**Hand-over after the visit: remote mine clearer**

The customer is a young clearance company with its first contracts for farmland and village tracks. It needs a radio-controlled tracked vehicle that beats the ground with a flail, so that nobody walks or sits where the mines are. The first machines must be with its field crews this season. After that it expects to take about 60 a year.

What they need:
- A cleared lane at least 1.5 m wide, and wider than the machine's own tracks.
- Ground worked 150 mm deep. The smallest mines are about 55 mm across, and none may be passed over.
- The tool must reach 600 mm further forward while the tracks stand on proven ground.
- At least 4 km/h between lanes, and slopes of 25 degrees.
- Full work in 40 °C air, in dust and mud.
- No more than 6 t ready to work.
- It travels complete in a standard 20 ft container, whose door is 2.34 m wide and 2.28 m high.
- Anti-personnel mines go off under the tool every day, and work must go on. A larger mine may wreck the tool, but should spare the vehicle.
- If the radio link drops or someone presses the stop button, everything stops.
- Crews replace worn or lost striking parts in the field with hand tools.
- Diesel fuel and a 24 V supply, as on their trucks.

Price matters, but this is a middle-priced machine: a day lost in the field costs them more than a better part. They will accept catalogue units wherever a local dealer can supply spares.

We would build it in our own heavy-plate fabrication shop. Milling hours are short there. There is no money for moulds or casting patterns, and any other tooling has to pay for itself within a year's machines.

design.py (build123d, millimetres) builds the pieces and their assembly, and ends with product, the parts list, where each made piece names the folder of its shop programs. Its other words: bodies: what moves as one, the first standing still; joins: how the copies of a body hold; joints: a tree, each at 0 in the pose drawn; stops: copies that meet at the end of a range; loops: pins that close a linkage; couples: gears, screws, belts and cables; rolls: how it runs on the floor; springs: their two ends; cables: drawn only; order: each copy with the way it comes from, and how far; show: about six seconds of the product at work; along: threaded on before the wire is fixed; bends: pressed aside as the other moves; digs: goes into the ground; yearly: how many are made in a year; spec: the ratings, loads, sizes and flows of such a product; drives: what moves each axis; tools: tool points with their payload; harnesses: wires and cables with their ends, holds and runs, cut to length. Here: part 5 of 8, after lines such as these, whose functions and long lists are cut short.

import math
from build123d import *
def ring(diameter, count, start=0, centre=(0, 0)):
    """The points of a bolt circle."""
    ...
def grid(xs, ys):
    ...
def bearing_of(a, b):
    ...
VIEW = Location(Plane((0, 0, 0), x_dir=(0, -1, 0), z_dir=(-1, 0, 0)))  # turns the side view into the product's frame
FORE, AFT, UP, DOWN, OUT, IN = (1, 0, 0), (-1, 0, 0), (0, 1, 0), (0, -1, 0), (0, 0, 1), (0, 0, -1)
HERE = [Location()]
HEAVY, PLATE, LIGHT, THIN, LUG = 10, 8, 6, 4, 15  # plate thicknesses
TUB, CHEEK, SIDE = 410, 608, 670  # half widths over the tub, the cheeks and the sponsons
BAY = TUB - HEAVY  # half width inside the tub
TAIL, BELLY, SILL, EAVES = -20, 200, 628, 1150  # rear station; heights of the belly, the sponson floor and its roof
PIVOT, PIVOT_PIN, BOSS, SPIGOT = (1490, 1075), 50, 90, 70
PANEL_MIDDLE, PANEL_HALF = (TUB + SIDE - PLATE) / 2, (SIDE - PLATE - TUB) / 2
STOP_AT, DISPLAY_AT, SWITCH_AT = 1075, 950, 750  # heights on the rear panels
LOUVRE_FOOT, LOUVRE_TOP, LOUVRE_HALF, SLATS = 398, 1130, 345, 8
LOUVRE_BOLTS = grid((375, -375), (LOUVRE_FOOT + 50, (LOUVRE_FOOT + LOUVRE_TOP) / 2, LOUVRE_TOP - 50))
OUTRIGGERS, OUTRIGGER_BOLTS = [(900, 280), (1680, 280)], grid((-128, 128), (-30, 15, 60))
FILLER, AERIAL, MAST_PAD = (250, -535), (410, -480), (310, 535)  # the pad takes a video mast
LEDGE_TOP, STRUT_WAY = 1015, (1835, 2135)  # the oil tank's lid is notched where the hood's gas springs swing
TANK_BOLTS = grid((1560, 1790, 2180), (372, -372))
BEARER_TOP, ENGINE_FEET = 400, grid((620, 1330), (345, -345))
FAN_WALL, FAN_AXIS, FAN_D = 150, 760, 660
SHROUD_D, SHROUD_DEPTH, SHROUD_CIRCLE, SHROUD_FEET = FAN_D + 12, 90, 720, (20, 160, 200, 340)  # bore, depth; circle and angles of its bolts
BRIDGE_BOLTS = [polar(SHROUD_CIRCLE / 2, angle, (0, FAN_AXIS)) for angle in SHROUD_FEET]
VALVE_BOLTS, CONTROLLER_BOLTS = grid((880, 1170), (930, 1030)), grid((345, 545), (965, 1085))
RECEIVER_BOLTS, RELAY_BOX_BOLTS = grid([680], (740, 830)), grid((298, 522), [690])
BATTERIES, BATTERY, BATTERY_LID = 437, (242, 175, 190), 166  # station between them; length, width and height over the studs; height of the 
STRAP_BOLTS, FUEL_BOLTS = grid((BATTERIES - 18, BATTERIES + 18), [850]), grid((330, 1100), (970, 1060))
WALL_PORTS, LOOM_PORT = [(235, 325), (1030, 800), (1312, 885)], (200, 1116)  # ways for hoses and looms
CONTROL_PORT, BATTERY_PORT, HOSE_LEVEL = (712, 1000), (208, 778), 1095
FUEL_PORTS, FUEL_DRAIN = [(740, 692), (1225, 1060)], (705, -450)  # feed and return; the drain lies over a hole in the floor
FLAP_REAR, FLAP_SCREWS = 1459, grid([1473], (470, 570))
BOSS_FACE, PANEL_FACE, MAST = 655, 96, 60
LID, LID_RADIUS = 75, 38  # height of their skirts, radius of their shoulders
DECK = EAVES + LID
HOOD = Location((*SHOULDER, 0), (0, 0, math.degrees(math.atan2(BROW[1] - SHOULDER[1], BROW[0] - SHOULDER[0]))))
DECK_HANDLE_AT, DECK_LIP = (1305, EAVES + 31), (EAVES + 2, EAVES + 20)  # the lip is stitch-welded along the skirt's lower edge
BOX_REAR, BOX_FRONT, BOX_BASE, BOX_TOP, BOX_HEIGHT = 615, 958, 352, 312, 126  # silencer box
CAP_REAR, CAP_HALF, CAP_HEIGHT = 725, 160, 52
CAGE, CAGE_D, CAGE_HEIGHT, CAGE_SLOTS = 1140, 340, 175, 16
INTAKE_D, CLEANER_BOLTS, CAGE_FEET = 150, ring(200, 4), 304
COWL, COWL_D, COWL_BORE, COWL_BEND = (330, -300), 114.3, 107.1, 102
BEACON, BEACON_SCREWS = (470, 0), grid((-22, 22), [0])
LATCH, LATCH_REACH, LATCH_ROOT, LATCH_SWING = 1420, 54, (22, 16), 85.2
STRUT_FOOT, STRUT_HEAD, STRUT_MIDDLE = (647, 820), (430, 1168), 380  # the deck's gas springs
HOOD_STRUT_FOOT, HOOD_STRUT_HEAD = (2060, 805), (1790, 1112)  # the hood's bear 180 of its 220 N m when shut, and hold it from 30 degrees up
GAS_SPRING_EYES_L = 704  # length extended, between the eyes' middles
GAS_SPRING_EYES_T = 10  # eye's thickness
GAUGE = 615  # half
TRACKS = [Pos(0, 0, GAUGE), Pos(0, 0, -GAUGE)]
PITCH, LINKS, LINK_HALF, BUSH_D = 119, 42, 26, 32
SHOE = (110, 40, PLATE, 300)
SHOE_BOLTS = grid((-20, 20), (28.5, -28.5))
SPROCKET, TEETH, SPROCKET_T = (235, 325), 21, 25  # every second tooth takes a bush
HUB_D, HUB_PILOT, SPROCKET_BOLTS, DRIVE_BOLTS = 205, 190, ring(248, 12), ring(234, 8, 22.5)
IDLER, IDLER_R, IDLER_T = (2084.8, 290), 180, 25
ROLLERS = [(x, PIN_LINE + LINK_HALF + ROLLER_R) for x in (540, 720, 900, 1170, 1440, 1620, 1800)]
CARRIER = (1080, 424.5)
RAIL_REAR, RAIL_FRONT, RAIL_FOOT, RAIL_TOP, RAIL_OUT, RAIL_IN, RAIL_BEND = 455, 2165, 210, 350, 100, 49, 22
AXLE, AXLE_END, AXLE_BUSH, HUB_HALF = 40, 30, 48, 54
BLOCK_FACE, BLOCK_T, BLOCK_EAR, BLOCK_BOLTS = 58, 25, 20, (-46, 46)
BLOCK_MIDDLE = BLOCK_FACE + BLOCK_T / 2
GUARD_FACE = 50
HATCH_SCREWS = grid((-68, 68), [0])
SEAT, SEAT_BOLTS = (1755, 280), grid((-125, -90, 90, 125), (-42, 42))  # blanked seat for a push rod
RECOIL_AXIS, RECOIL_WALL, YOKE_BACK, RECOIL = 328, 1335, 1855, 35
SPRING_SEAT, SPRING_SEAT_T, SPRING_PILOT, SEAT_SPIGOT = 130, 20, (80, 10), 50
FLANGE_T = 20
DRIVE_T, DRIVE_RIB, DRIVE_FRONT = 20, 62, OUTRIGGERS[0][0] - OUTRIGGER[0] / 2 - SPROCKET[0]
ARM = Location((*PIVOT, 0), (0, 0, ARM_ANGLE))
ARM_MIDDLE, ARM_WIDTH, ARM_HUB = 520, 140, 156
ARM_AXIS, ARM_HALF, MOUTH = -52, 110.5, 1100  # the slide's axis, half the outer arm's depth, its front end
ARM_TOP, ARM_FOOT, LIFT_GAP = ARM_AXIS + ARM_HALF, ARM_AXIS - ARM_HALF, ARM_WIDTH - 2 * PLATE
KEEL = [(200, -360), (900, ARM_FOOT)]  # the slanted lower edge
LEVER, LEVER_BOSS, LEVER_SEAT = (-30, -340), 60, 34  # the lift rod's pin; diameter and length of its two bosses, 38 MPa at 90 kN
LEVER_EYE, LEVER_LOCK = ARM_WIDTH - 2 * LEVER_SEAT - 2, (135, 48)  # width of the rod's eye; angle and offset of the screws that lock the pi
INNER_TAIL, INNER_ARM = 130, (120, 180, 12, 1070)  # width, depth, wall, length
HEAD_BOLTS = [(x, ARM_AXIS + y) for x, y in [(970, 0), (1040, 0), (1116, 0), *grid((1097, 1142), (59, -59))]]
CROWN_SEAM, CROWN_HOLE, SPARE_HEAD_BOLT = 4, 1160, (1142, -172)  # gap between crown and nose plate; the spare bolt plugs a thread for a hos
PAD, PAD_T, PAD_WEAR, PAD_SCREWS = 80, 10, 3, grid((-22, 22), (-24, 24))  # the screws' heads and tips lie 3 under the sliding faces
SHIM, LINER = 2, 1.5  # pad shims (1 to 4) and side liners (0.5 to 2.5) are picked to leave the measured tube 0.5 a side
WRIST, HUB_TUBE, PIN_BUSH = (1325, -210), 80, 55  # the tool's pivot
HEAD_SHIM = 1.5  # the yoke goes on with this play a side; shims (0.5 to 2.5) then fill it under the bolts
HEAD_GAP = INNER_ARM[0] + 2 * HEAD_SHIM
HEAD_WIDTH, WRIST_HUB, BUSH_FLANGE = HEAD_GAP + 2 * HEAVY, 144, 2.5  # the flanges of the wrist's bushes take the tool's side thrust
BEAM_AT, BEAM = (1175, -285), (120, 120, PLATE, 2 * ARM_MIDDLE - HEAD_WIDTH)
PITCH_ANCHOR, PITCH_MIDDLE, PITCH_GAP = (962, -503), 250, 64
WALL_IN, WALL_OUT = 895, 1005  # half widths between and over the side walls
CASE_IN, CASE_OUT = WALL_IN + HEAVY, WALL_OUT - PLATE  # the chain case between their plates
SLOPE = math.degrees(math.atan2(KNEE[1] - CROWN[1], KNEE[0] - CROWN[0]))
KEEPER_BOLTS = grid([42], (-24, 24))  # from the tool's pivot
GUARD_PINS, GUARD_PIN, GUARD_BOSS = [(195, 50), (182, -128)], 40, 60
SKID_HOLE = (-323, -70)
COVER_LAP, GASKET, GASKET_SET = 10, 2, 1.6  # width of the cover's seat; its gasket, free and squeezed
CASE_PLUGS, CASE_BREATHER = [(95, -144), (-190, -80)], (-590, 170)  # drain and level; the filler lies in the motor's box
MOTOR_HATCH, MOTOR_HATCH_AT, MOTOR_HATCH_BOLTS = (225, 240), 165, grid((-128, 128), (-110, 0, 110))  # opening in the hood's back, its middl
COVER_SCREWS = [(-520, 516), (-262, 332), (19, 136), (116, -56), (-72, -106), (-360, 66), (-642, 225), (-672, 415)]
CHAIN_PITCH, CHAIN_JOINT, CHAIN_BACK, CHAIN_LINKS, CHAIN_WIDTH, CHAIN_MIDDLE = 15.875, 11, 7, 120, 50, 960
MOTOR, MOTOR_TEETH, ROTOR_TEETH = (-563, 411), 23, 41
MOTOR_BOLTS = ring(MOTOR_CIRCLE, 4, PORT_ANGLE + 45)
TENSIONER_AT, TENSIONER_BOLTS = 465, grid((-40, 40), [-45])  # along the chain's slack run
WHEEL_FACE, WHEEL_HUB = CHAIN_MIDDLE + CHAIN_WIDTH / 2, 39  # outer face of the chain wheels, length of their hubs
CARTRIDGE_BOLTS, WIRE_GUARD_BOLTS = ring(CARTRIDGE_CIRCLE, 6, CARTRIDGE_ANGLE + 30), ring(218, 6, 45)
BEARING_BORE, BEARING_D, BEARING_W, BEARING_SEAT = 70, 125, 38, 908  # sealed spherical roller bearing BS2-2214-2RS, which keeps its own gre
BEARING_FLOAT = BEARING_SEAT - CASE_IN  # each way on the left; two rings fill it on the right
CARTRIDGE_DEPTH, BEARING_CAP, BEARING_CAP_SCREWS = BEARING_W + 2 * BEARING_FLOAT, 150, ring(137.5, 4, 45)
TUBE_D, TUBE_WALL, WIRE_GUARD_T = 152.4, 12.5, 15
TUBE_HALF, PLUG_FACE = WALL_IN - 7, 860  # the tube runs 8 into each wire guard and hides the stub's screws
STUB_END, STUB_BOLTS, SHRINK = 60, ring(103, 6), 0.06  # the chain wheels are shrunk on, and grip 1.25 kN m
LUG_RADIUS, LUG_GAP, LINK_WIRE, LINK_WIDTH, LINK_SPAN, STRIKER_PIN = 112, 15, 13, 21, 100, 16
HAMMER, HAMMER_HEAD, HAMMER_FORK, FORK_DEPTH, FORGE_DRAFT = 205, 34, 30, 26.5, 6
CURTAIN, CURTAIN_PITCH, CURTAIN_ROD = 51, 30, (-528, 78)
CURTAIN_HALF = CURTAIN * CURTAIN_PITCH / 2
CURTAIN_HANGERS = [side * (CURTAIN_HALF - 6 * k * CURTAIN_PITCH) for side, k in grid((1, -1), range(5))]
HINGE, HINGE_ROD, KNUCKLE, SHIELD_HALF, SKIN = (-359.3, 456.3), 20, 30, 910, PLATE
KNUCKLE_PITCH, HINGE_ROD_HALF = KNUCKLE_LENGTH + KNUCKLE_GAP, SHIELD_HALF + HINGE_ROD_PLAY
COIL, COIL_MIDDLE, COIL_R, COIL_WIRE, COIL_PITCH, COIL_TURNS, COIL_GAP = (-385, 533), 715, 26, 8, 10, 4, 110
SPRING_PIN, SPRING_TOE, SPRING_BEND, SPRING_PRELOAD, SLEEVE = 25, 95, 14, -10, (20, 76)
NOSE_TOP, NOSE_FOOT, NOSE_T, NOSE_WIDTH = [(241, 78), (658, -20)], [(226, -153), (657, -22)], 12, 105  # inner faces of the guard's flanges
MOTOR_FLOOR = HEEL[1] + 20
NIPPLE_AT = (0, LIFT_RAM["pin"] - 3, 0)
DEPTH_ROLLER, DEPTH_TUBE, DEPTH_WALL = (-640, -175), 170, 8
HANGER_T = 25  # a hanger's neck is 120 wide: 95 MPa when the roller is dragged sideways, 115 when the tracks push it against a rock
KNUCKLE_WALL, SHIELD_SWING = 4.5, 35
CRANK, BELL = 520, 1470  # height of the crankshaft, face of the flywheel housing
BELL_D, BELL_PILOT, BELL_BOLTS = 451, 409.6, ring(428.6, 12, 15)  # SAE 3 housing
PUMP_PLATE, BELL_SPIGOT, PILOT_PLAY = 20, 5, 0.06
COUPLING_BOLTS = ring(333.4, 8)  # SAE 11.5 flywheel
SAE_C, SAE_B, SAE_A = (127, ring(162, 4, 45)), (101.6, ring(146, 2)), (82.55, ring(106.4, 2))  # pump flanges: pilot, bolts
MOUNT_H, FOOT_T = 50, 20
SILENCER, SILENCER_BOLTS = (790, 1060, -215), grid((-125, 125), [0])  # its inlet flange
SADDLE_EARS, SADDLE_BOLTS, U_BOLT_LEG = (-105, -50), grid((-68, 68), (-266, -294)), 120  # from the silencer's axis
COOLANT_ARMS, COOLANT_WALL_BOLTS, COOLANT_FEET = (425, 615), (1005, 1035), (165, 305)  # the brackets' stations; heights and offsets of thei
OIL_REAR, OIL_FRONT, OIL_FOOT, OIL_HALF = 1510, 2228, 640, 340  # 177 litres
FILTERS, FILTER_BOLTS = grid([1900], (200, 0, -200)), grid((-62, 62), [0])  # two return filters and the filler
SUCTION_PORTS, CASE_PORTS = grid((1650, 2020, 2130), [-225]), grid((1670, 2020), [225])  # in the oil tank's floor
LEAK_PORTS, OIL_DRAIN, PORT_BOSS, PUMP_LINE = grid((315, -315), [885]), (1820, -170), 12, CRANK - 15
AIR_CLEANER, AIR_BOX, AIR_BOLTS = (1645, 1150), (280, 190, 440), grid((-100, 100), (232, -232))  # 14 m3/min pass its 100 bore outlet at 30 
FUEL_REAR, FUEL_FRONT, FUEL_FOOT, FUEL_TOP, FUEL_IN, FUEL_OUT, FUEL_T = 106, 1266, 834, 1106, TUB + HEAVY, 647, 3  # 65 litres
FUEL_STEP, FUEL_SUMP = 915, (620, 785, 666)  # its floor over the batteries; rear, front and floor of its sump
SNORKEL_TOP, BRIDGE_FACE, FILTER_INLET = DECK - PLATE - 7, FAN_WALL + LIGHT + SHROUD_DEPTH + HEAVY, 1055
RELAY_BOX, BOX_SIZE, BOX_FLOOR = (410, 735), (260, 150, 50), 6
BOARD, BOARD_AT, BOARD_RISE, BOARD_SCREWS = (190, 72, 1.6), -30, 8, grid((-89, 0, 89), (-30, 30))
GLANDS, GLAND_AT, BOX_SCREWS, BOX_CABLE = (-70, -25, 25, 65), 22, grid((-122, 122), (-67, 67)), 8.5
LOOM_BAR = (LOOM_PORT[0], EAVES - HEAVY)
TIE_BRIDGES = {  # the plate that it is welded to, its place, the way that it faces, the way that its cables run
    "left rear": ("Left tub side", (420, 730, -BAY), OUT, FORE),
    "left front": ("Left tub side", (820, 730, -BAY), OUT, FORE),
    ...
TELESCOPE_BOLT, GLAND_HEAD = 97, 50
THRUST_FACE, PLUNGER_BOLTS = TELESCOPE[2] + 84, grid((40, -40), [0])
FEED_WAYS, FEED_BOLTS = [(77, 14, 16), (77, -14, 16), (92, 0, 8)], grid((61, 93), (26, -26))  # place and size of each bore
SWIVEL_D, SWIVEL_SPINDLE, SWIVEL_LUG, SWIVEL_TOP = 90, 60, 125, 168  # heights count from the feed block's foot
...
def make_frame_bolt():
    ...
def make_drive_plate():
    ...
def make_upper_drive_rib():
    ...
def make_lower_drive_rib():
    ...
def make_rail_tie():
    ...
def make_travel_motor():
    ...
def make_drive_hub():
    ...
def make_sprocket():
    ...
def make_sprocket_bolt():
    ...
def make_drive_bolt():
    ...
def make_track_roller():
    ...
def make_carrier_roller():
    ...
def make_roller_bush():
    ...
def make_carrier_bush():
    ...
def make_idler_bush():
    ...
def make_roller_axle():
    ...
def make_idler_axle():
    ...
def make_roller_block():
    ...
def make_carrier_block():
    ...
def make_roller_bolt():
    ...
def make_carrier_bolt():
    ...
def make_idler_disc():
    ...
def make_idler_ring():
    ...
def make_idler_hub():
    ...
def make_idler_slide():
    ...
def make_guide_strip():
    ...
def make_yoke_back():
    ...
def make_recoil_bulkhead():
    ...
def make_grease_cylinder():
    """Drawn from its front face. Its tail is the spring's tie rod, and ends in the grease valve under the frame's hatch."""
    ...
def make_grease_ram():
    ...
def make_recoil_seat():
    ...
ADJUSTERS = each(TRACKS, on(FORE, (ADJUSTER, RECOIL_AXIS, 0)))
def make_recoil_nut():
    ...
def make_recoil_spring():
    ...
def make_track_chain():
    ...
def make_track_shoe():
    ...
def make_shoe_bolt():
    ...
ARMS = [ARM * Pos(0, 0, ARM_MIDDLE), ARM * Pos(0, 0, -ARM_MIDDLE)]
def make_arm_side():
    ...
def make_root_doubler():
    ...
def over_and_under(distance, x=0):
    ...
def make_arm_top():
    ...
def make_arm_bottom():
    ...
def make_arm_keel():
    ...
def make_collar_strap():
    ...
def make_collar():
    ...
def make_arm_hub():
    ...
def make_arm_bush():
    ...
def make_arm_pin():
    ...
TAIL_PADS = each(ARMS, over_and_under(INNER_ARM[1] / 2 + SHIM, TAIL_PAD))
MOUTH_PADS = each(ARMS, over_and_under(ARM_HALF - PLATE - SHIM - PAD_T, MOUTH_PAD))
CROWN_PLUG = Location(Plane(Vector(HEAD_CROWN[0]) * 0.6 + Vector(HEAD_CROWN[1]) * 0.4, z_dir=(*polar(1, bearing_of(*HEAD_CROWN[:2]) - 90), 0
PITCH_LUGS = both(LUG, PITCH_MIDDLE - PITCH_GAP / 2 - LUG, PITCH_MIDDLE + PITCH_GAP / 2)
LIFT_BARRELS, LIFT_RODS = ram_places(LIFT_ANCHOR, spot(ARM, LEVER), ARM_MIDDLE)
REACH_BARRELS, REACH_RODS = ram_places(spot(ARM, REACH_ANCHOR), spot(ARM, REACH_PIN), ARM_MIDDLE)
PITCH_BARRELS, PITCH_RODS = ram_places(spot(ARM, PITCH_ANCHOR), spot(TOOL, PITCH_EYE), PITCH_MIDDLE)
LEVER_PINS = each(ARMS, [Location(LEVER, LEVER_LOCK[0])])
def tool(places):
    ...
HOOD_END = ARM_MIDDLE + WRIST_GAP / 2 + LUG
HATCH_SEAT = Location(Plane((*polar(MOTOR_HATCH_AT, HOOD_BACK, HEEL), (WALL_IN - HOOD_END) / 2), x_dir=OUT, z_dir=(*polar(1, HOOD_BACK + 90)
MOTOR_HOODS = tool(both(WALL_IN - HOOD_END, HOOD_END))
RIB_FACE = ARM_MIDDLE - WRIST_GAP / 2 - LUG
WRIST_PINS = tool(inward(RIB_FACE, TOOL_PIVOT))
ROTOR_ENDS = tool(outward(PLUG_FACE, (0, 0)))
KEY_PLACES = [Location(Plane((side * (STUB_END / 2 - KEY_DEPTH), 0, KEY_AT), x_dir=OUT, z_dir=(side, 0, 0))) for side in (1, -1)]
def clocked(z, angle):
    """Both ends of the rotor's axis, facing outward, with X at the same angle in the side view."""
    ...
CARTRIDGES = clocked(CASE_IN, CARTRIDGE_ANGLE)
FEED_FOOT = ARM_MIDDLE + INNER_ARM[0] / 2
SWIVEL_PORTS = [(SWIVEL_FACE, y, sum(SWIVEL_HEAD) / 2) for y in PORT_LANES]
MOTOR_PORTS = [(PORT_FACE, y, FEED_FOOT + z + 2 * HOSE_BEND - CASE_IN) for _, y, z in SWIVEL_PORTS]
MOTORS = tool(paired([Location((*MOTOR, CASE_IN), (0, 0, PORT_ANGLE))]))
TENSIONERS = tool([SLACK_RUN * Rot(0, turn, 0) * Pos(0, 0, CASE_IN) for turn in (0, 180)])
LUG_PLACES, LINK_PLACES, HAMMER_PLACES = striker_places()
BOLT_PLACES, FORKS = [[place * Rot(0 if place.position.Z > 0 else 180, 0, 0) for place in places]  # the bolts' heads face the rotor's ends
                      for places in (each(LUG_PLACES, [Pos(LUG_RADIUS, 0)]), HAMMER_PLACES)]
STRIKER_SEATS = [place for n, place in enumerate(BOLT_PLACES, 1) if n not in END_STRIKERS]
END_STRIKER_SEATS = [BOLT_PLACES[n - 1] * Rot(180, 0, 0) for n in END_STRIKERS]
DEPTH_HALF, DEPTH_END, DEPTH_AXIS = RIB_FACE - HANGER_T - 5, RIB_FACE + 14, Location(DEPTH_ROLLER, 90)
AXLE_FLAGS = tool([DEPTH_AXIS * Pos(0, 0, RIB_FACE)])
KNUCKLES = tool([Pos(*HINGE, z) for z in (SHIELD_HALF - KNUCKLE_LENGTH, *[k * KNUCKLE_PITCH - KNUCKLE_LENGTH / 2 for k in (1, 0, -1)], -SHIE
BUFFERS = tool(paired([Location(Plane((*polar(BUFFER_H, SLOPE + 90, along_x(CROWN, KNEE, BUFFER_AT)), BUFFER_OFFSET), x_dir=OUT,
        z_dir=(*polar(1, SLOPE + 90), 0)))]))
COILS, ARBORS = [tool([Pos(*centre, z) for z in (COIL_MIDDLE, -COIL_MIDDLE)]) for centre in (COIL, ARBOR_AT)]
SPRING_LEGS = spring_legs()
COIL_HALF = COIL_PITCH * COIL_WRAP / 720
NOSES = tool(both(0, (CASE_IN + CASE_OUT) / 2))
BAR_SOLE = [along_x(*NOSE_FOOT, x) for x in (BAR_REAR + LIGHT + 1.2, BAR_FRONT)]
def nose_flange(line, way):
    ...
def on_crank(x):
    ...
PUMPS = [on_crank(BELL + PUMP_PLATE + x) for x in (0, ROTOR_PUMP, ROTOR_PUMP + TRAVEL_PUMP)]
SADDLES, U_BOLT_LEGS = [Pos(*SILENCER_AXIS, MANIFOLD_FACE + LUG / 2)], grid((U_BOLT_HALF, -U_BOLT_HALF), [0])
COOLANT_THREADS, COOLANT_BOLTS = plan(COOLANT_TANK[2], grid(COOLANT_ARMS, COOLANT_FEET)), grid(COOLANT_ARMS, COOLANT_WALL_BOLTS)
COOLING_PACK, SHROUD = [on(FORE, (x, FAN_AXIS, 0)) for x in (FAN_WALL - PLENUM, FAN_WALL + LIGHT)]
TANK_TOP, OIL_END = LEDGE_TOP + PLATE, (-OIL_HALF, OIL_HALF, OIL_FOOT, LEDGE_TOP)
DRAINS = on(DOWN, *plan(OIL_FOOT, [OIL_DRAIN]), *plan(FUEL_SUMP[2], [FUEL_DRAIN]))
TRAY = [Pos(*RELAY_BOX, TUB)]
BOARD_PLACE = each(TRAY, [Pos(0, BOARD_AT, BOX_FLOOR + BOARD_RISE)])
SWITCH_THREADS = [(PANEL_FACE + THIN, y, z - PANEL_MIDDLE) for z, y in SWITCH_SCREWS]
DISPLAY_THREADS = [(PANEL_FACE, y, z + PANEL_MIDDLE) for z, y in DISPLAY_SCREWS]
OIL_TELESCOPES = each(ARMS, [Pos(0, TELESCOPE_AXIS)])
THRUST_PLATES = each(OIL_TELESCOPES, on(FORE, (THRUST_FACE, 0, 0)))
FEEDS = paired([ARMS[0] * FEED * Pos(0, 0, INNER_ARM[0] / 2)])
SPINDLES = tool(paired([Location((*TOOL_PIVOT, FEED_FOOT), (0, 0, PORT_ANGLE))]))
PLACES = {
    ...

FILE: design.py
    "Louvre slat": [Pos(TAIL, LOUVRE_FOOT + (k + 0.5) * (LOUVRE_TOP - LOUVRE_FOOT) / SLATS) for k in range(SLATS)],
    "Louvre bolt": on(AFT, *station(TAIL - LIGHT, LOUVRE_BOLTS)),
    "Arm flap": paired(on(UP, (0, EAVES, ARM_MIDDLE))),
    "Flap bar": paired(on(UP, (0, EAVES + PLATE, ARM_MIDDLE))),
    "Flap screw": paired(on(UP, *plan(EAVES + PLATE + THIN, FLAP_SCREWS))),
    "Aerial mast": on(UP, *plan(EAVES, [AERIAL])),
    "Mast pad": on(UP, *plan(EAVES, [MAST_PAD])),
    "Aerial": on(UP, *plan(EAVES + MAST, [AERIAL])),
    "Deck": [Pos(0, EAVES)],
    "Hood": [HOOD],
    "Hump": [HOOD],
    "Hump grille": each([HOOD], on(FORE, (12, 0, 0))),
    "Lid end": LID_ENDS,
    "Lid hinge": LID_HINGES,
    "Lid knuckle": LID_HINGES,
    "Lid wear plate": each(LID_ENDS, [Pos(0, 0, -HEAVY)]),
    "Deck stop": each(LID_HINGES[:1], both(PLATE, TUB - PLATE)),
    "Handle": each([HOOD], paired([handle_place()])),
    "Deck handle": outward(TUB, DECK_HANDLE_AT),
    "Deck lip": both(THIN, TUB),
    "Silencer box": [Pos(0, DECK)],
    "Box end": on(FORE, (BOX_FRONT - PLATE, DECK, 0)),
    "Box grille": on(FORE, (BOX_REAR, DECK, 0)),
    "Vent cap": [Pos(0, DECK + BOX_HEIGHT)],
    "Cap end": on(FORE, (CAP_REAR, DECK + BOX_HEIGHT, 0), (BOX_FRONT - LIGHT - THIN, DECK + BOX_HEIGHT, 0)),
    "Intake guard": on(UP, (CAGE, DECK, 0)),
    "Guard foot": each(on(UP, (CAGE, DECK, 0)), [Rot(0, 0, 90 * k - 30) for k in range(4)]),
    "Guard screw": on(DOWN, *plan(DECK - PLATE, ring(CAGE_FEET, 4, 30, (CAGE, 0)))),
    "Guard lid": on(DOWN, (CAGE, DECK + CAGE_HEIGHT + 15, 0)),
    "Beacon guard": on(UP, *plan(DECK, [BEACON])),
    "Exhaust cowl": on(UP, *plan(DECK, [COWL])),
    "Latch foot": LATCHES,
    "Lid latch": LATCHES,
    "Latch keeper": each([Pos(LATCH - 50, DECK), HOOD * Pos(1, LID)], both(PLATE, TUB - LATCH_REACH + 7.5)),
    "Latch screw": paired(on(UP, (LATCH, EAVES + 6, TUB + 50))),
    "Strut rod": each(STRUT_FEET, [Pos(-GAS_SPRING_EYES_L, 0)]),
    "Strut tube": STRUT_HEADS,
    "Strut lock": each(STRUT_FEET[:1], [Pos(-GAS_SPRING_EYES_L, 0)]),
    "Hood strut rod": each(HOOD_STRUT_FEET, [Pos(-GAS_SPRING_EYES_L, 0)]),
    "Hood strut tube": HOOD_STRUT_HEADS,
    "Strut foot pin": inward(STRUT_MIDDLE, STRUT_FOOT) + inward(STRUT_MIDDLE, HOOD_STRUT_FOOT),
    "Strut head pin": inward(STRUT_MIDDLE, STRUT_HEAD) + inward(STRUT_MIDDLE, HOOD_STRUT_HEAD),
    "Strut foot clip": [place for eye in (STRUT_FOOT, HOOD_STRUT_FOOT) for place in inward(STRUT_MIDDLE - GAS_SPRING_EYES_T / 2, eye)],
    "Strut head clip": [place for eye in (STRUT_HEAD, HOOD_STRUT_HEAD) for place in inward(STRUT_MIDDLE - GAS_SPRING_EYES_T / 2, eye)],
    "Hose grommet": outward(BAY, *WALL_PORTS),
    "Cable grommet": [outward(BAY, CONTROL_PORT)[0], outward(BAY, BATTERY_PORT)[1]],
    "Loom grommet": outward(BAY, LOOM_PORT),
    "Right rail": TRACKS,
    "Left rail": TRACKS,
    "Rear frame roof": TRACKS,
    "Front frame roof": TRACKS,
    "Grease hatch": each(TRACKS, ROOF_HATCHES),
    "Hatch screw": each(each(TRACKS, ROOF_HATCHES), on(OUT, *at(THIN, HATCH_SCREWS))),
    "Rear guard": each(TRACKS, both(PLATE, GUARD_FACE)),
    "Front guard": each(TRACKS, both(PLATE, GUARD_FACE)),
    "Guard ear": EAR_PLACES,
    "Guard bolt": each(EAR_PLACES, [Pos(0, 0, BLOCK_EAR)]),
    "Rod seat": outward(GAUGE + RAIL_OUT, SEAT),
    "Seat bolt": each(outward(GAUGE + RAIL_OUT, SEAT), on(OUT, *at(LUG, SEAT_BOLTS))),
    "Outrigger": outward(TUB + FLANGE_T, *OUTRIGGERS),
    "Outrigger flange": each(both(FLANGE_T, TUB), on(OUT, *at(0, OUTRIGGERS))),
    "Frame bolt": inward(BAY, *[(x + dx, y + dy) for x, y in OUTRIGGERS for dx, dy in OUTRIGGER_BOLTS]),
    "Drive plate": each([Pos(*SPROCKET)], both(DRIVE_T, GAUGE - RAIL_OUT - DRIVE_T)),
    "Upper drive rib": each([Pos(*SPROCKET)], both(DRIVE_RIB, GAUGE - RAIL_OUT - DRIVE_T - DRIVE_RIB)),
    "Lower drive rib": each([Pos(*SPROCKET)], both(DRIVE_RIB, GAUGE - RAIL_OUT - DRIVE_T - DRIVE_RIB)),
    "Rail tie": each(TRACKS, on(FORE, (RAIL_REAR + 10, 0, 0))),
    "Travel motor": outward(GAUGE - RAIL_OUT, SPROCKET),
    "Drive hub": paired([TRACKS[0] * SPROCKET_PLACE]),
    "Sprocket": each(TRACKS, [SPROCKET_PLACE]),
    "Sprocket bolt": each([SPROCKET_PLACE], outward(GAUGE + SPROCKET_T / 2, *SPROCKET_BOLTS)),
    "Drive bolt": each([Pos(*SPROCKET)], inward(GAUGE - RAIL_OUT - DRIVE_T, *DRIVE_BOLTS)),
    "Track roller": each(TRACKS, WHEELS),
    "Carrier roller": each(TRACKS, [Pos(*CARRIER)]),
    "Roller bush": each(each(TRACKS, WHEELS), outward(HUB_HALF, (0, 0))),
    "Carrier bush": each(TRACKS, outward(HUB_HALF, CARRIER)),
    "Idler bush": each(TRACKS, outward(HUB_HALF, IDLER)),
    "Roller axle": each(TRACKS, [*each(WHEELS, [Rot(0, 0, 90)]), Location(CARRIER, -90)]),
    "Idler axle": each(TRACKS, [Location(IDLER, 180)]),
    "Roller block": each(each(TRACKS, WHEELS), each([Rot(0, 0, 90)], both(BLOCK_T, BLOCK_FACE))),
    "Carrier block": each(TRACKS, each([Pos(*CARRIER) * Rot(0, 0, -90)], both(BLOCK_T, BLOCK_FACE))),
    "Roller bolt": each(TRACKS, on(DOWN, *[(x + dx, RAIL_FOOT - BLOCK_EAR, z) for x, _ in ROLLERS
            for dx, z in grid(BLOCK_BOLTS, (BLOCK_MIDDLE, -BLOCK_MIDDLE))])),
    "Carrier bolt": each(TRACKS, paired(on(UP, *[(CARRIER[0] + dx, RAIL_TOP + BLOCK_EAR, BLOCK_MIDDLE) for dx in BLOCK_BOLTS]))),
    "Idler disc": each(TRACKS, each([Pos(*IDLER)], both(IDLER_T, IDLER_T / 2))),
    "Idler ring": each(TRACKS, [Pos(*IDLER, -IDLER_T / 2)]),
    "Idler hub": each(TRACKS, [Pos(*IDLER, -HUB_HALF)]),
    "Idler slide": each(TRACKS, both(20, BLOCK_FACE)),
    "Guide strip": each(TRACKS, both(HEAVY, RAIL_OUT - 2 * HEAVY)),
    "Yoke back": each(TRACKS, on(FORE, (YOKE_BACK, 0, 0))),
    "Recoil bulkhead": each(TRACKS, on(FORE, (RECOIL_WALL - 20, 0, 0))),
    "Grease cylinder": ADJUSTERS,
    "Grease ram": ADJUSTERS,
    "Recoil seat": each(TRACKS, on(FORE, (RECOIL_WALL, RECOIL_AXIS, 0))),
    "Recoil nut": each(TRACKS, on(AFT, (RECOIL_WALL - 20, RECOIL_AXIS, 0))),
    "Recoil spring": each(TRACKS, on(FORE, (RECOIL_WALL + SPRING_SEAT_T, RECOIL_AXIS, 0))),
    "Track chain": TRACKS,
    "Track shoe": each(each(TRACKS, TRACK_LINKS), [Pos(-SHOE[0] / 2, LINK_HALF)]),
    "Shoe bolt": each(each(TRACKS, TRACK_LINKS), on(UP, *plan(LINK_HALF + PLATE, SHOE_BOLTS))),
    "Arm side": each(ARMS, both(PLATE, LIFT_GAP / 2)),
    "Root doubler": each(ARMS, both(PLATE, ARM_WIDTH / 2)),
    "Arm top": each(ARMS, over_and_under(ARM_HALF - PLATE)[:1]),
    "Arm bottom": each(ARMS, over_and_under(ARM_HALF - PLATE)[1:]),
    "Arm keel": each(ARMS, [Pos(*KEEL[0]) * Rot(0, 0, bearing_of(*KEEL)) * Rot(-90, 0, 0)]),
    "Collar strap": each(ARMS, over_and_under(ARM_HALF)),
    "Collar": each(ARMS, both(PLATE, ARM_WIDTH / 2)),
    "Arm hub": each(ARMS, [Pos(0, 0, -ARM_HUB / 2)]),
    "Arm bush": each(ARMS, outward(ARM_HUB / 2 - 41, (0, 0))),
    "Arm pin": outward(BOSS_FACE, PIVOT),
    "Pin plug": outward(BOSS_FACE + 10, PIVOT),
    "Pin washer": inward(BAY, PIVOT),
    "Pin bolt": inward(BAY - PLATE, PIVOT),
    "Inner arm": each(ARMS, on(FORE, (INNER_TAIL, ARM_AXIS, 0))),
    "Tail pad": TAIL_PADS,
    "Mouth pad": MOUTH_PADS,
    "Tail pad screw": each(TAIL_PADS, on(OUT, *at(PAD_T - PAD_WEAR, PAD_SCREWS))),
    "Mouth pad screw": each(MOUTH_PADS, on(OUT, *at(PAD_T + SHIM + 2 * PLATE, PAD_SCREWS))),
    "Tail shim": each(TAIL_PADS, [Pos(0, 0, -SHIM)]),
    "Mouth shim": each(MOUTH_PADS, [Pos(0, 0, PAD_T)]),
    "Side liner": each(ARMS, both(LINER, LIFT_GAP / 2 - LINER)),
    "Head cheek": each(ARMS, both(HEAVY, HEAD_GAP / 2)),
    "Head crown": ARMS,
    "Head nose": ARMS,
    "Crown bolt": each(ARMS, [CROWN_PLUG]),
    "Crown nut": each(ARMS, each([CROWN_PLUG], on(IN, (0, 0, -HEAVY)))),
    "Wrist hub": each(ARMS, [Pos(*WRIST, -WRIST_HUB / 2)]),
    "Wrist bush": each(ARMS, outward(WRIST_HUB / 2, WRIST)),
    "Head shim": each(ARMS, both(HEAD_SHIM, INNER_ARM[0] / 2)),
    "Tongue shim": each(ARMS, both(HEAD_SHIM, INNER_ARM[0] / 2)),
    "Head bolt": each(ARMS, outward(HEAD_WIDTH / 2, *HEAD_BOLTS, SPARE_HEAD_BOLT)),
    "Cross beam": [ARM * Pos(*BEAM_AT, -BEAM[3] / 2)],
    "Pitch lug": each([ARM], PITCH_LUGS),
    "Lift barrel": LIFT_BARRELS,
    "Lift rod": LIFT_RODS,
    "Reach barrel": REACH_BARRELS,
    "Reach rod": REACH_RODS,
    "Pitch barrel": PITCH_BARRELS,
    "Pitch rod": PITCH_RODS,
    "Lift anchor pin": LIFT_BARRELS,
    "Lift anchor clip": each(LIFT_BARRELS, outward(LIFT_GAP / 2 + LUG, (0, 0))),
    "Lever pin": LEVER_PINS,
    "Lever clip": each(LIFT_RODS, outward(ARM_WIDTH / 2, (0, 0))),
    "Lever boss": each(LEVER_PINS, outward(ARM_WIDTH / 2 - LEVER_SEAT, (0, 0))),
    "Lever screw": each(LEVER_PINS, paired(on(FORE, (LEVER_BOSS / 2, 0, LEVER_LOCK[1])))),
    "Reach anchor pin": REACH_BARRELS,
    "Reach clip": each(REACH_BARRELS, outward(ARM_WIDTH / 2, (0, 0))),
    "Reach rod pin": REACH_RODS,
    "Pitch anchor pin": PITCH_BARRELS,
    "Pitch anchor clip": each(PITCH_BARRELS, outward(PITCH_GAP / 2 + LUG, (0, 0))),
    "Pitch rod pin": PITCH_RODS,
    "Pitch rod clip": each(PITCH_RODS, outward(PITCH_GAP / 2 + LUG, (0, 0))),
    "Outer wall": tool(both(PLATE, CASE_OUT)),
    "Inner wall": tool(both(HEAVY, WALL_IN)),
    "Upper rim": tool(both(CASE_OUT - CASE_IN, CASE_IN)),
    "Lower rim": tool(both(CASE_OUT - CASE_IN, CASE_IN)),
    "Front rim": tool(both(CASE_OUT - CASE_IN, CASE_IN)),
    "Back wall": tool([Pos(0, 0, -WALL_IN)]),
    "Motor hood": MOTOR_HOODS,
    "Motor hatch": each(MOTOR_HOODS, [HATCH_SEAT]),
    "Motor hatch bolt": each(MOTOR_HOODS, each([HATCH_SEAT], on(OUT, *at(PLATE, MOTOR_HATCH_BOLTS)))),
    "Motor floor": tool(on(UP, (0, MOTOR_FLOOR, WALL_IN), (0, MOTOR_FLOOR, -HOOD_END))),
    "Hood end": tool(both(LUG, HOOD_END - LUG)),
    "Pivot rib": tool(both(LUG, RIB_FACE)),
    "Pitch rib": tool(PITCH_LUGS),
    "Wrist pin": WRIST_PINS,
    "Pin keeper": WRIST_PINS,
    "Keeper bolt": each(WRIST_PINS, on(OUT, *at(PLATE, KEEPER_BOLTS))),
    "Cover post": tool(outward(CASE_IN, *COVER_SCREWS)),
    "Skid sleeve": tool(outward(CASE_IN, SKID_HOLE)),
    "Cover seat": tool(both(LIGHT, CASE_OUT - LIGHT)),
    "Cover gasket": tool(both(GASKET, CASE_OUT)),
    "Case plug": tool(inward(WALL_IN, *CASE_PLUGS)),
    "Case breather": tool(inward(WALL_IN, CASE_BREATHER)),
    "Right chain cover": tool([Pos(0, 0, CASE_OUT + GASKET_SET)]),
    "Left chain cover": tool([Pos(0, 0, -CASE_OUT - GASKET_SET)]),
    "Cover screw": tool(outward(WALL_OUT + GASKET_SET, *COVER_SCREWS)),
    "Rotor tube": tool([Pos(0, 0, -TUBE_HALF)]),
    "Rotor plug": ROTOR_ENDS,
    "Stub shaft": ROTOR_ENDS,
    "Stub screw": each(ROTOR_ENDS, on(OUT, *at(14, STUB_BOLTS))),
    "Rotor key": each(ROTOR_ENDS, KEY_PLACES),
    "Bearing cartridge": CARTRIDGES,
    "Bearing cap": each(CARTRIDGES, [Pos(0, 0, CARTRIDGE_DEPTH)]),
    "Bearing cap screw": each(CARTRIDGES, on(OUT, *at(CARTRIDGE_DEPTH + THIN, BEARING_CAP_SCREWS))),
    "Locating ring": each(CARTRIDGES[:1], [Pos(0, 0, z) for z in (0, BEARING_FLOAT + BEARING_W)]),
    "Grease nipple": each(LIFT_RODS, on(UP, NIPPLE_AT)),
    "Cartridge bolt": tool(outward(CASE_IN + 14, *CARTRIDGE_BOLTS)),
    "Rotor seal": clocked(WALL_IN, 0),
    "Bearing outer ring": clocked(BEARING_SEAT, 0),
    "Bearing inner ring": clocked(BEARING_SEAT, 0),
    "Wire guard": tool(both(WIRE_GUARD_T, WALL_IN - WIRE_GUARD_T)),
    "Wire guard bolt": tool(outward(CASE_IN, *WIRE_GUARD_BOLTS)),
    "Rotor motor": MOTORS,
    "Motor shaft": tool(outward(CASE_IN, MOTOR)),

    "Motor bolt": tool(each([Pos(*MOTOR)], outward(CASE_IN + 20, *MOTOR_BOLTS))),
    "Motor nut": tool(each([Pos(*MOTOR)], inward(WALL_IN, *MOTOR_BOLTS))),
    "Right rotor wheel": tool([Pos(0, 0, WHEEL_FACE)]),
    "Left rotor wheel": tool([Pos(0, 0, -WHEEL_FACE)]),
    "Right motor wheel": tool([Pos(*MOTOR, WHEEL_FACE)]),
    "Left motor wheel": tool([Pos(*MOTOR, -WHEEL_FACE)]),
    "Rotor clip": clocked(WHEEL_FACE, 90),
    "Motor clip": tool(outward(WHEEL_FACE, MOTOR)),
    "Drive chain": tool(both(0, CHAIN_MIDDLE)),
    "Chain tensioner": TENSIONERS,
    "Tensioner bolt": each(TENSIONERS, on(OUT, *at(PLATE, TENSIONER_BOLTS))),
    "Striker lug": each(LUG_PLACES, both(HEAVY, LUG_GAP / 2)),
    "Striker bolt": each(STRIKER_SEATS, on(OUT, (0, 0, LUG_GAP / 2 + HEAVY))),
    "Striker bush": each(BOLT_PLACES, [Pos(0, 0, -LUG_GAP / 2)]),
    "Striker nut": each(STRIKER_SEATS, on(IN, (0, 0, -LUG_GAP / 2 - HEAVY))),
    "End striker bolt": each(END_STRIKER_SEATS, on(OUT, (0, 0, LUG_GAP / 2 + HEAVY))),
    "End striker nut": each(END_STRIKER_SEATS, on(IN, (0, 0, -LUG_GAP / 2 - HEAVY))),
    "Striker link": each(LINK_PLACES, [Pos(-LINK_WIDTH / 2, 0)]),
    "Hammer": HAMMER_PLACES,
    "Hammer pin": each(FORKS, on(OUT, (0, 0, HAMMER_FORK / 2))),
    "Hammer bush": each(FORKS, [Pos(0, 0, -LUG_GAP / 2)]),
    "Hammer nut": each(FORKS, on(IN, (0, 0, -HAMMER_FORK / 2))),
    "Curtain chain": tool([Location((*CURTAIN_ROD, (k + 0.5) * CURTAIN_PITCH - CURTAIN_HALF), (0, 0, -90)) for k in range(CURTAIN)]),
    "Curtain rod": tool([Pos(*CURTAIN_ROD)]),
    "Curtain collar": tool(outward(CURTAIN_HALF + LIGHT / 2, CURTAIN_ROD)),
    "Curtain hanger": tool([Pos(0, 0, z) for z in CURTAIN_HANGERS]),
    "Roller hanger": tool(both(HANGER_T, RIB_FACE - HANGER_T)),
    "Depth tube": tool([Pos(*DEPTH_ROLLER, -DEPTH_HALF)]),
    "Depth plug": tool(outward(DEPTH_HALF - 36, DEPTH_ROLLER)),
    "Depth bush": tool(outward(DEPTH_HALF, DEPTH_ROLLER)),
    "Depth axle": tool([DEPTH_AXIS]),
    "Axle flag": AXLE_FLAGS,
    "Depth bolt": each(AXLE_FLAGS, on(OUT, *at(PLATE, KEEPER_BOLTS))),
    "Shield skin": tool([Pos(0, 0, -SHIELD_HALF)]),
    "Shield side": tool(both(PLATE, SHIELD_HALF - PLATE)),
    "Shield knuckle": KNUCKLES[::2],
    "Wall knuckle": KNUCKLES[1::2],
    "Hinge rod": tool([Pos(*HINGE)]),
    "Hinge washer": tool(outward(HINGE_ROD_HALF, HINGE)),
    "Hinge bolt": tool(outward(HINGE_ROD_HALF + 3, HINGE)),
    "Shield stop": tool(each([Location((*HINGE, 0), (0, 0, SLOPE - SHIELD_SWING))], both(HEAVY, HOOD_END + 12))),
    "Buffer bracket": BUFFERS,
    "Shield buffer": BUFFERS,
    "Buffer nut": each(BUFFERS, [Pos(0, 0, LIGHT)]),
    "Spring lug": each(ARBORS, each([Rot(0, 0, SLOPE)], both(PLATE, COIL_GAP / 2))),
    "Spring pin": ARBORS,
    "Spring clip": each(ARBORS, outward(COIL_GAP / 2 + PLATE, (0, 0))),
    "Spring arbor": each(ARBORS, outward(0, (0, 0))),
    "Left shield spring": COILS[1:],
    "Right shield spring": COILS[:1],
    "Spring sleeve": paired([COILS[0] * on((0, 0, way), (*toe, way * (SPRING_TOE - COIL_HALF - SLEEVE[1])))[0]
            for (toe, _, _), way in zip(SPRING_LEGS, (-1, 1))]),
    "Nose web": NOSES,
    "Nose top": nose_flange(NOSE_TOP, UP),
    "Nose skid": nose_flange(NOSE_FOOT, DOWN),
    "Nose boss": tool(outward(CASE_IN + 0.5, *GUARD_PINS)),
    "Cross bar": tool([Pos(0, 0, -CASE_OUT)]),
    "Cross bar sole": tool(each([Location(BAR_SOLE[0], bearing_of(*BAR_SOLE))], on(UP, (0, 0, 0)))),
    "Nose pin": tool(outward(WALL_OUT, *GUARD_PINS)),
    "Nose washer": tool(inward(WALL_IN, *GUARD_PINS)),
    "Nose bolt": tool(inward(WALL_IN - PLATE, *GUARD_PINS)),
    "Engine": HERE,
    "Flywheel": on_crank(BELL),
    "Engine mount": on(DOWN, *plan(BEARER_TOP, ENGINE_FEET)),
    "Mount nut": on(DOWN, *plan(BEARER_TOP - HEAVY, ENGINE_FEET)),
    "Engine bolt": on(UP, *plan(BEARER_TOP + MOUNT_H + FOOT_T, ENGINE_FEET)),
    "Pump coupling": on_crank(BELL),
    "Coupling bolt": each(on_crank(BELL), on(OUT, *at(-35, COUPLING_BOLTS))),
    "Pump plate": on_crank(BELL),
    "Bell bolt": each(on_crank(BELL), on(OUT, *at(PUMP_PLATE, BELL_BOLTS))),
    "Rotor pump": PUMPS[0],
    "Pump shaft": PUMPS[0],
    "Travel pump": PUMPS[1],
    "Gear pump": PUMPS[2],
    "Rotor pump bolt": each(PUMPS[0], on(OUT, *at(LUG, SAE_C[1]))),
    "Travel pump bolt": each(PUMPS[1], on(OUT, *at(LUG, SAE_B[1]))),
    "Gear pump bolt": each(PUMPS[2], on(OUT, *at(LUG, SAE_A[1]))),
    "Silencer": on(UP, SILENCER),
    "Silencer bolt": each(on(UP, SILENCER), on(OUT, *at(HEAVY, SILENCER_BOLTS))),
    "Silencer saddle": SADDLES,
    "Saddle bolt": each(SADDLES, on(OUT, *at(LUG / 2, SADDLE_BOLTS))),
    "Silencer strap": SADDLES,
    "Silencer nut": each(SADDLES, on(DOWN, *plan(SADDLE_EARS[0], U_BOLT_LEGS))),
    "Coolant tank": HERE,
    "Coolant bracket": [Pos(x, 0) for x in COOLANT_ARMS],
    "Coolant bolt": each([Pos(0, -PLATE)], on(DOWN, *COOLANT_THREADS)) + on(IN, *at(BAY - PLATE, COOLANT_BOLTS)),
    "Exhaust seal": on(UP, *plan(SNORKEL_TOP, [COWL])),
    "Radiator": COOLING_PACK,
    "Charge cooler": COOLING_PACK,
    "Oil cooler": COOLING_PACK,
    "Cooler bolt": on(FORE, *station(FAN_WALL + LIGHT, COOLER_SEATS)),
    "Fan shroud": SHROUD,
    "Shroud foot": each(SHROUD, [Rot(0, 0, angle) for angle in SHROUD_FEET]),
    "Fan bridge": each(SHROUD, [Location((0, 0, SHROUD_DEPTH), (0, 0, 90))]),
    "Bridge bolt": on(FORE, *station(FAN_WALL + 2 * LIGHT, BRIDGE_BOLTS)),
    "Fan motor": on(FORE, (BRIDGE_FACE, FAN_AXIS, 0)),
    "Fan": on(FORE, (BRIDGE_FACE, FAN_AXIS, 0)),
    "Fan motor nut": each(on(FORE, (BRIDGE_FACE, FAN_AXIS, 0)), on(IN, *at(-HEAVY, SAE_A[1]))),
    "Fan motor bolt": each(on(FORE, (BRIDGE_FACE, FAN_AXIS, 0)), on(OUT, *at(LUG, SAE_A[1]))),
    "Oil tank shell": HERE,
    "Oil tank back": on(FORE, (OIL_REAR, 0, 0)),
    "Oil tank front": on(FORE, (OIL_FRONT - THIN, 0, 0)),
    "Suction socket": on(DOWN, *plan(OIL_FOOT, SUCTION_PORTS + CASE_PORTS)),
    "Tank valve": on(DOWN, *plan(OIL_FOOT - PORT_BOSS, SUCTION_PORTS + CASE_PORTS)),
    "Oil tank lid": on(UP, (0, LEDGE_TOP, 0)),
    "Tank bolt": on(UP, *plan(TANK_TOP, TANK_BOLTS)),
    "Oil filter": on(UP, *plan(TANK_TOP, FILTERS[:2])),
    "Oil filler": on(UP, *plan(TANK_TOP, FILTERS[2:])),
    "Filter bolt": each(on(UP, *plan(TANK_TOP, FILTERS)), on(OUT, *at(12, FILTER_BOLTS)))
            + each(on(UP, (AIR_CLEANER[0], TANK_TOP, 0)), on(OUT, *at(12, AIR_BOLTS))),
    "Air cleaner": on(UP, (AIR_CLEANER[0], TANK_TOP, 0)),
    "Intake seal": on(DOWN, (CAGE, DECK - PLATE, 0)),
    "Precleaner": on(UP, (CAGE, DECK, 0)),
    "Precleaner bolt": each(on(UP, (CAGE, DECK, 0)), on(IN, *at(-PLATE, CLEANER_BOLTS))),
    "Fuel tank shell": HERE,
    "Fuel tank back": [Pos(0, 0, -FUEL_IN - FUEL_T)],
    "Fuel tank face": [Pos(0, 0, -FUEL_OUT)],
    "Fuel tank step": HERE,
    "Fuel tank floor": HERE,
    "Fuel tank pad": [Pos(x, 0, -FUEL_IN) for x, _ in FUEL_BOLTS[::2]],
    "Fuel tank bolt": on(OUT, *at(-BAY, FUEL_BOLTS)),
    "Filler seal": on(UP, *plan(FUEL_TOP - 9, [FILLER])),
    "Tank boss": [*on(AFT, *station(OIL_REAR, LEAK_PORTS)), *DRAINS, *on(OUT, *at(-FUEL_IN, FUEL_PORTS))],
    "Drain plug": each(DRAINS, [Pos(0, 0, HEAVY)]),
    "Fuel filler": on(UP, *plan(EAVES, [FILLER])),
    "Controller": HERE,
    "Receiver": HERE,
    "Unit bolt": on(IN, *at(BAY, CONTROLLER_BOLTS + RECEIVER_BOLTS + RELAY_BOX_BOLTS)),
    "Valve bank": HERE,
    "Valve bolt": on(IN, *at(BAY, VALVE_BOLTS)),
    "Relay tray": TRAY,
    "Relay cover": TRAY,
    "Stop board": BOARD_PLACE,
    "Board pillar": each(BOARD_PLACE, on(OUT, *at(-BOARD_RISE, BOARD_SCREWS))),
    "Board screw": each(BOARD_PLACE, on(OUT, *at(BOARD[2], BOARD_SCREWS))),
    "Relay cover screw": each(TRAY, on(OUT, *at(BOX_SIZE[2] + BOX_FLOOR, BOX_SCREWS))),
    "Cable gland": each(TRAY, on(UP, *[(x, BOX_SIZE[1] / 2, GLAND_AT) for x in GLANDS])),
    "Battery": [Location((BATTERIES, SILL + PLATE, -TUB - BATTERY[0] / 2), (0, turn, 0)) for turn in (90, -90)],
    "Battery stop": on(UP, *[(BATTERIES + way * (BATTERY[1] + 10), SILL + PLATE, -PANEL_MIDDLE) for way in (-1, 1)])
                    + [Location((BATTERIES, SILL + PLATE + 10, PLATE - SIDE), (0, 0, 90))],
    "Battery strap": HERE,
    "Pole guard": on(DOWN, (BATTERIES, FUEL_STEP, -PANEL_MIDDLE)),
    "Strap nut": on(IN, *at(-TUB - PLATE, STRAP_BOLTS)),
    "Strap bolt": on(OUT, *at(-BAY, STRAP_BOLTS)),
    "Main switch": HERE,
    "Switch screw": each([Pos(-THIN, 0)], on(AFT, *SWITCH_THREADS)),
    "Display": HERE,
    "Display screw": each([Pos(THIN, 0)], on(FORE, *DISPLAY_THREADS)),
    "Stop button": on(AFT, (PANEL_FACE, STOP_AT, PANEL_MIDDLE)),
    "Stop contacts": on(AFT, (PANEL_FACE, STOP_AT, PANEL_MIDDLE)),
    "Beacon": on(UP, *plan(DECK, [BEACON])),
    "Beacon screw": each(on(UP, *plan(DECK, [BEACON])), on(IN, *at(-PLATE, BEACON_SCREWS))),
    "Loom bar": on(UP, (*LOOM_BAR, 0)),
    "Heat shield": on(UP, (LOOM_BAR[0] + 22, EAVES - 42, 0)),
    "Tie bridge": [Location(Plane(point, x_dir=run, z_dir=way)) for _, point, way, run in TIE_BRIDGES.values()],
    "Oil sleeves": OIL_TELESCOPES,
    "Oil plungers": OIL_TELESCOPES,
    "Sleeve bolt": each(OIL_TELESCOPES, outward(ARM_WIDTH / 2, (TELESCOPE_BOLT, 0))),
    "Thrust plate": THRUST_PLATES,
    "Plunger bolt": each(THRUST_PLATES, on(OUT, *at(LUG, PLUNGER_BOLTS))),
    "Feed block": FEEDS,
    "Feed bolt": each(FEEDS, on(OUT, *at(SWIVEL_LUG, FEED_BOLTS))),
    "Swivel housing": FEEDS,
    "Swivel spindle": SPINDLES,
    "Swivel peg": each(SPINDLES, [Pos(-PEG_AT, 0, HOOD_END + PEG_D - FEED_FOOT)]),
    "Hose end": each(SPINDLES, on(FORE, *SWIVEL_PORTS)) + each(MOTORS, on(FORE, *MOTOR_PORTS)),
}


def copies(name, piece):
    return [VIEW * place * piece for place in PLACES[name]]


if __name__ == "__main__":
    assembly = Compound(children=[
        *copies("Right tub side", make_right_tub_side()),  # Right tub side
        *copies("Left tub side", make_left_tub_side()),  # Left tub side
        *copies("Belly plate", make_belly_plate()),  # Belly plate
        *copies("Belly cover", make_belly_cover()),  # Belly cover
        *copies("Pump hatch", make_pump_hatch()),  # Pump hatch
        *copies("Belly bolt", make_belly_bolt()),  # Belly bolt
        *copies("Nose plate", make_nose_plate()),  # Nose plate
        *copies("Rear plate", make_rear_plate()),  # Rear plate
        *copies("Fan bulkhead", make_fan_bulkhead()),  # Fan bulkhead
        *copies("Cooler spacer", make_cooler_spacer()),  # Cooler spacer
        *copies("Plenum shelf", make_plenum_shelf()),  # Plenum shelf
        *copies("Plenum side", make_plenum_side()),  # Plenum side
        *copies("Pump bulkhead", make_pump_bulkhead()),  # Pump bulkhead
        *copies("Right side plate", make_right_side_plate()),  # Right side plate
        *copies("Left side plate", make_left_side_plate()),  # Left side plate
        *copies("Right roof", make_right_roof()),  # Right roof
        *copies("Left roof", make_left_roof()),  # Left roof
        *copies("Right floor", make_right_floor()),  # Right floor
        *copies("Left floor", make_left_floor()),  # Left floor
        *copies("Rear door", make_rear_door()),  # Rear door
        *copies("Front door", make_front_door()),  # Front door
        *copies("Left rear door", make_left_rear_door()),  # Left rear door
        *copies("Left front door", make_left_front_door()),  # Left front door
        *copies("Hinge pin half", make_hinge_pin_half()),  # Hinge pin half
        *copies("Hinge ring", make_hinge_ring()),  # Hinge ring
        *copies("Hinge door half", make_hinge_door_half()),  # Hinge door half
        *copies("Lock tab", make_lock_tab()),  # Lock tab
        *copies("Lock barrel", make_lock_barrel()),  # Lock barrel
        *copies("Lock cam", make_lock_cam()),  # Lock cam
        *copies("Outer boss", make_outer_boss()),  # Outer boss
        *copies("Inner boss", make_inner_boss()),  # Inner boss
        *copies("Lamp tube", make_lamp_tube()),  # Lamp tube
        *copies("Lamp sleeve", make_lamp_sleeve()),  # Lamp sleeve
        *copies("Lamp", make_lamp()),  # Lamp
        *copies("Tow eye", make_tow_eye()),  # Tow eye
        *copies("Lift saddle", make_lift_saddle()),  # Lift saddle
        *copies("Lift lug", make_lift_lug()),  # Lift lug
        *copies("Engine bearer", make_engine_bearer()),  # Engine bearer
        *copies("Tank ledge", make_tank_ledge()),  # Tank ledge
        *copies("Stop panel", make_stop_panel()),  # Stop panel
        *copies("Switch panel", make_switch_panel()),  # Switch panel
        *copies("Panel bolt", make_panel_bolt()),  # Panel bolt
        *copies("Panel nut", make_panel_nut()),  # Panel nut
        *copies("Panel screw", make_panel_screw()),  # Panel screw
        *copies("Louvre post", make_louvre_post()),  # Louvre post
        *copies("Louvre slat", make_louvre_slat()),  # Louvre slat
        *copies("Louvre bolt", make_louvre_bolt()),  # Louvre bolt
        *copies("Arm flap", make_arm_flap()),  # Arm flap
        *copies("Flap bar", make_flap_bar()),  # Flap bar
        *copies("Flap screw", make_flap_screw()),  # Flap screw
        *copies("Aerial mast", make_aerial_mast()),  # Aerial mast
        *copies("Mast pad", make_mast_pad()),  # Mast pad
        *copies("Aerial", make_aerial()),  # Aerial
        *copies("Deck", make_deck()),  # Deck
        *copies("Hood", make_hood()),  # Hood
        *copies("Hump", make_hump()),  # Hump
        *copies("Hump grille", make_hump_grille()),  # Hump grille
        *copies("Lid end", make_lid_end()),  # Lid end
        *copies("Lid hinge", make_lid_hinge()),  # Lid hinge
        *copies("Lid knuckle", make_lid_knuckle()),  # Lid knuckle
        *copies("Lid wear plate", make_lid_wear_plate()),  # Lid wear plate
        *copies("Deck stop", make_deck_stop()),  # Deck stop
        *copies("Handle", make_handle()),  # Handle
        *copies("Deck handle", make_deck_handle()),  # Deck handle
        *copies("Deck lip", make_deck_lip()),  # Deck lip
        *copies("Silencer box", make_silencer_box()),  # Silencer box
        *copies("Box end", make_box_end()),  # Box end
        *copies("Box grille", make_box_grille()),  # Box grille
        *copies("Vent cap", make_vent_cap()),  # Vent cap
        *copies("Cap end", make_cap_end()),  # Cap end
        *copies("Intake guard", make_intake_guard()),  # Intake guard
        *copies("Guard foot", make_guard_foot()),  # Guard foot
        *copies("Guard screw", make_guard_screw()),  # Guard screw
        *copies("Guard lid", make_guard_lid()),  # Guard lid
        *copies("Beacon guard", make_beacon_guard()),  # Beacon guard
        *copies("Exhaust cowl", make_exhaust_cowl()),  # Exhaust cowl
        *copies("Latch foot", make_latch_foot()),  # Latch foot
        *copies("Lid latch", make_lid_latch()),  # Lid latch
        *copies("Latch keeper", make_latch_keeper()),  # Latch keeper
        *copies("Latch screw", make_latch_screw()),  # Latch screw
        *copies("Strut rod", make_strut_rod()),  # Strut rod
        *copies("Strut tube", make_strut_tube()),  # Strut tube
        *copies("Strut lock", make_strut_lock()),  # Strut lock
        *copies("Hood strut rod", make_hood_strut_rod()),  # Hood strut rod
        *copies("Hood strut tube", make_hood_strut_tube()),  # Hood strut tube
        *copies("Strut foot pin", make_strut_foot_pin()),  # Strut foot pin
        *copies("Strut head pin", make_strut_head_pin()),  # Strut head pin
        *copies("Strut foot clip", make_strut_foot_clip()),  # Strut foot clip
        *copies("Strut head clip", make_strut_head_clip()),  # Strut head clip
        *copies("Hose grommet", make_hose_grommet()),  # Hose grommet
        *copies("Cable grommet", make_cable_grommet()),  # Cable grommet
        *copies("Loom grommet", make_loom_grommet()),  # Loom grommet
        *copies("Right rail", make_right_rail()),  # Right rail
        *copies("Left rail", make_left_rail()),  # Left rail
        *copies("Rear frame roof", make_rear_frame_roof()),  # Rear frame roof
        *copies("Front frame roof", make_front_frame_roof()),  # Front frame roof
        *copies("Grease hatch", make_grease_hatch()),  # Grease hatch
        *copies("Hatch screw", make_hatch_screw()),  # Hatch screw
        *copies("Rear guard", make_rear_guard()),  # Rear guard
        *copies("Front guard", make_front_guard()),  # Front guard
        *copies("Guard ear", make_guard_ear()),  # Guard ear
        *copies("Guard bolt", make_guard_bolt()),  # Guard bolt
        *copies("Rod seat", make_rod_seat()),  # Rod seat
        *copies("Seat bolt", make_seat_bolt()),  # Seat bolt
        *copies("Outrigger", make_outrigger()),  # Outrigger
        *copies("Outrigger flange", make_outrigger_flange()),  # Outrigger flange
        *copies("Frame bolt", make_frame_bolt()),  # Frame bolt
        *copies("Drive plate", make_drive_plate()),  # Drive plate
        *copies("Upper drive rib", make_upper_drive_rib()),  # Upper drive rib
        *copies("Lower drive rib", make_lower_drive_rib()),  # Lower drive rib
        *copies("Rail tie", make_rail_tie()),  # Rail tie
        *copies("Travel motor", make_travel_motor()),  # Travel motor
        *copies("Drive hub", make_drive_hub()),  # Drive hub
        *copies("Sprocket", make_sprocket()),  # Sprocket
        *copies("Sprocket bolt", make_sprocket_bolt()),  # Sprocket bolt
        *copies("Drive bolt", make_drive_bolt()),  # Drive bolt
        *copies("Track roller", make_track_roller()),  # Track roller
        *copies("Carrier roller", make_carrier_roller()),  # Carrier roller
        *copies("Roller bush", make_roller_bush()),  # Roller bush
        *copies("Carrier bush", make_carrier_bush()),  # Carrier bush
        *copies("Idler bush", make_idler_bush()),  # Idler bush
        *copies("Roller axle", make_roller_axle()),  # Roller axle
        *copies("Idler axle", make_idler_axle()),  # Idler axle
        *copies("Roller block", make_roller_block()),  # Roller block
        *copies("Carrier block", make_carrier_block()),  # Carrier block
        *copies("Roller bolt", make_roller_bolt()),  # Roller bolt
        *copies("Carrier bolt", make_carrier_bolt()),  # Carrier bolt
        *copies("Idler disc", make_idler_disc()),  # Idler disc
        *copies("Idler ring", make_idler_ring()),  # Idler ring
        *copies("Idler hub", make_idler_hub()),  # Idler hub
        *copies("Idler slide", make_idler_slide()),  # Idler slide
        *copies("Guide strip", make_guide_strip()),  # Guide strip
        *copies("Yoke back", make_yoke_back()),  # Yoke back
        *copies("Recoil bulkhead", make_recoil_bulkhead()),  # Recoil bulkhead
        *copies("Grease cylinder", make_grease_cylinder()),  # Grease cylinder
        *copies("Grease ram", make_grease_ram()),  # Grease ram
        *copies("Recoil seat", make_recoil_seat()),  # Recoil seat
        *copies("Recoil nut", make_recoil_nut()),  # Recoil nut
        *copies("Recoil spring", make_recoil_spring()),  # Recoil spring
        *copies("Track chain", make_track_chain()),  # Track chain
        *copies("Track shoe", make_track_shoe()),  # Track shoe
        *copies("Shoe bolt", make_shoe_bolt()),  # Shoe bolt
        *copies("Arm side", make_arm_side()),  # Arm side
        *copies("Root doubler", make_root_doubler()),  # Root doubler
        *copies("Arm top", make_arm_top()),  # Arm top
        *copies("Arm bottom", make_arm_bottom()),  # Arm bottom
        *copies("Arm keel", make_arm_keel()),  # Arm keel
        *copies("Collar strap", make_collar_strap()),  # Collar strap
        *copies("Collar", make_collar()),  # Collar
        *copies("Arm hub", make_arm_hub()),  # Arm hub
        *copies("Arm bush", make_arm_bush()),  # Arm bush
        *copies("Arm pin", make_arm_pin()),  # Arm pin
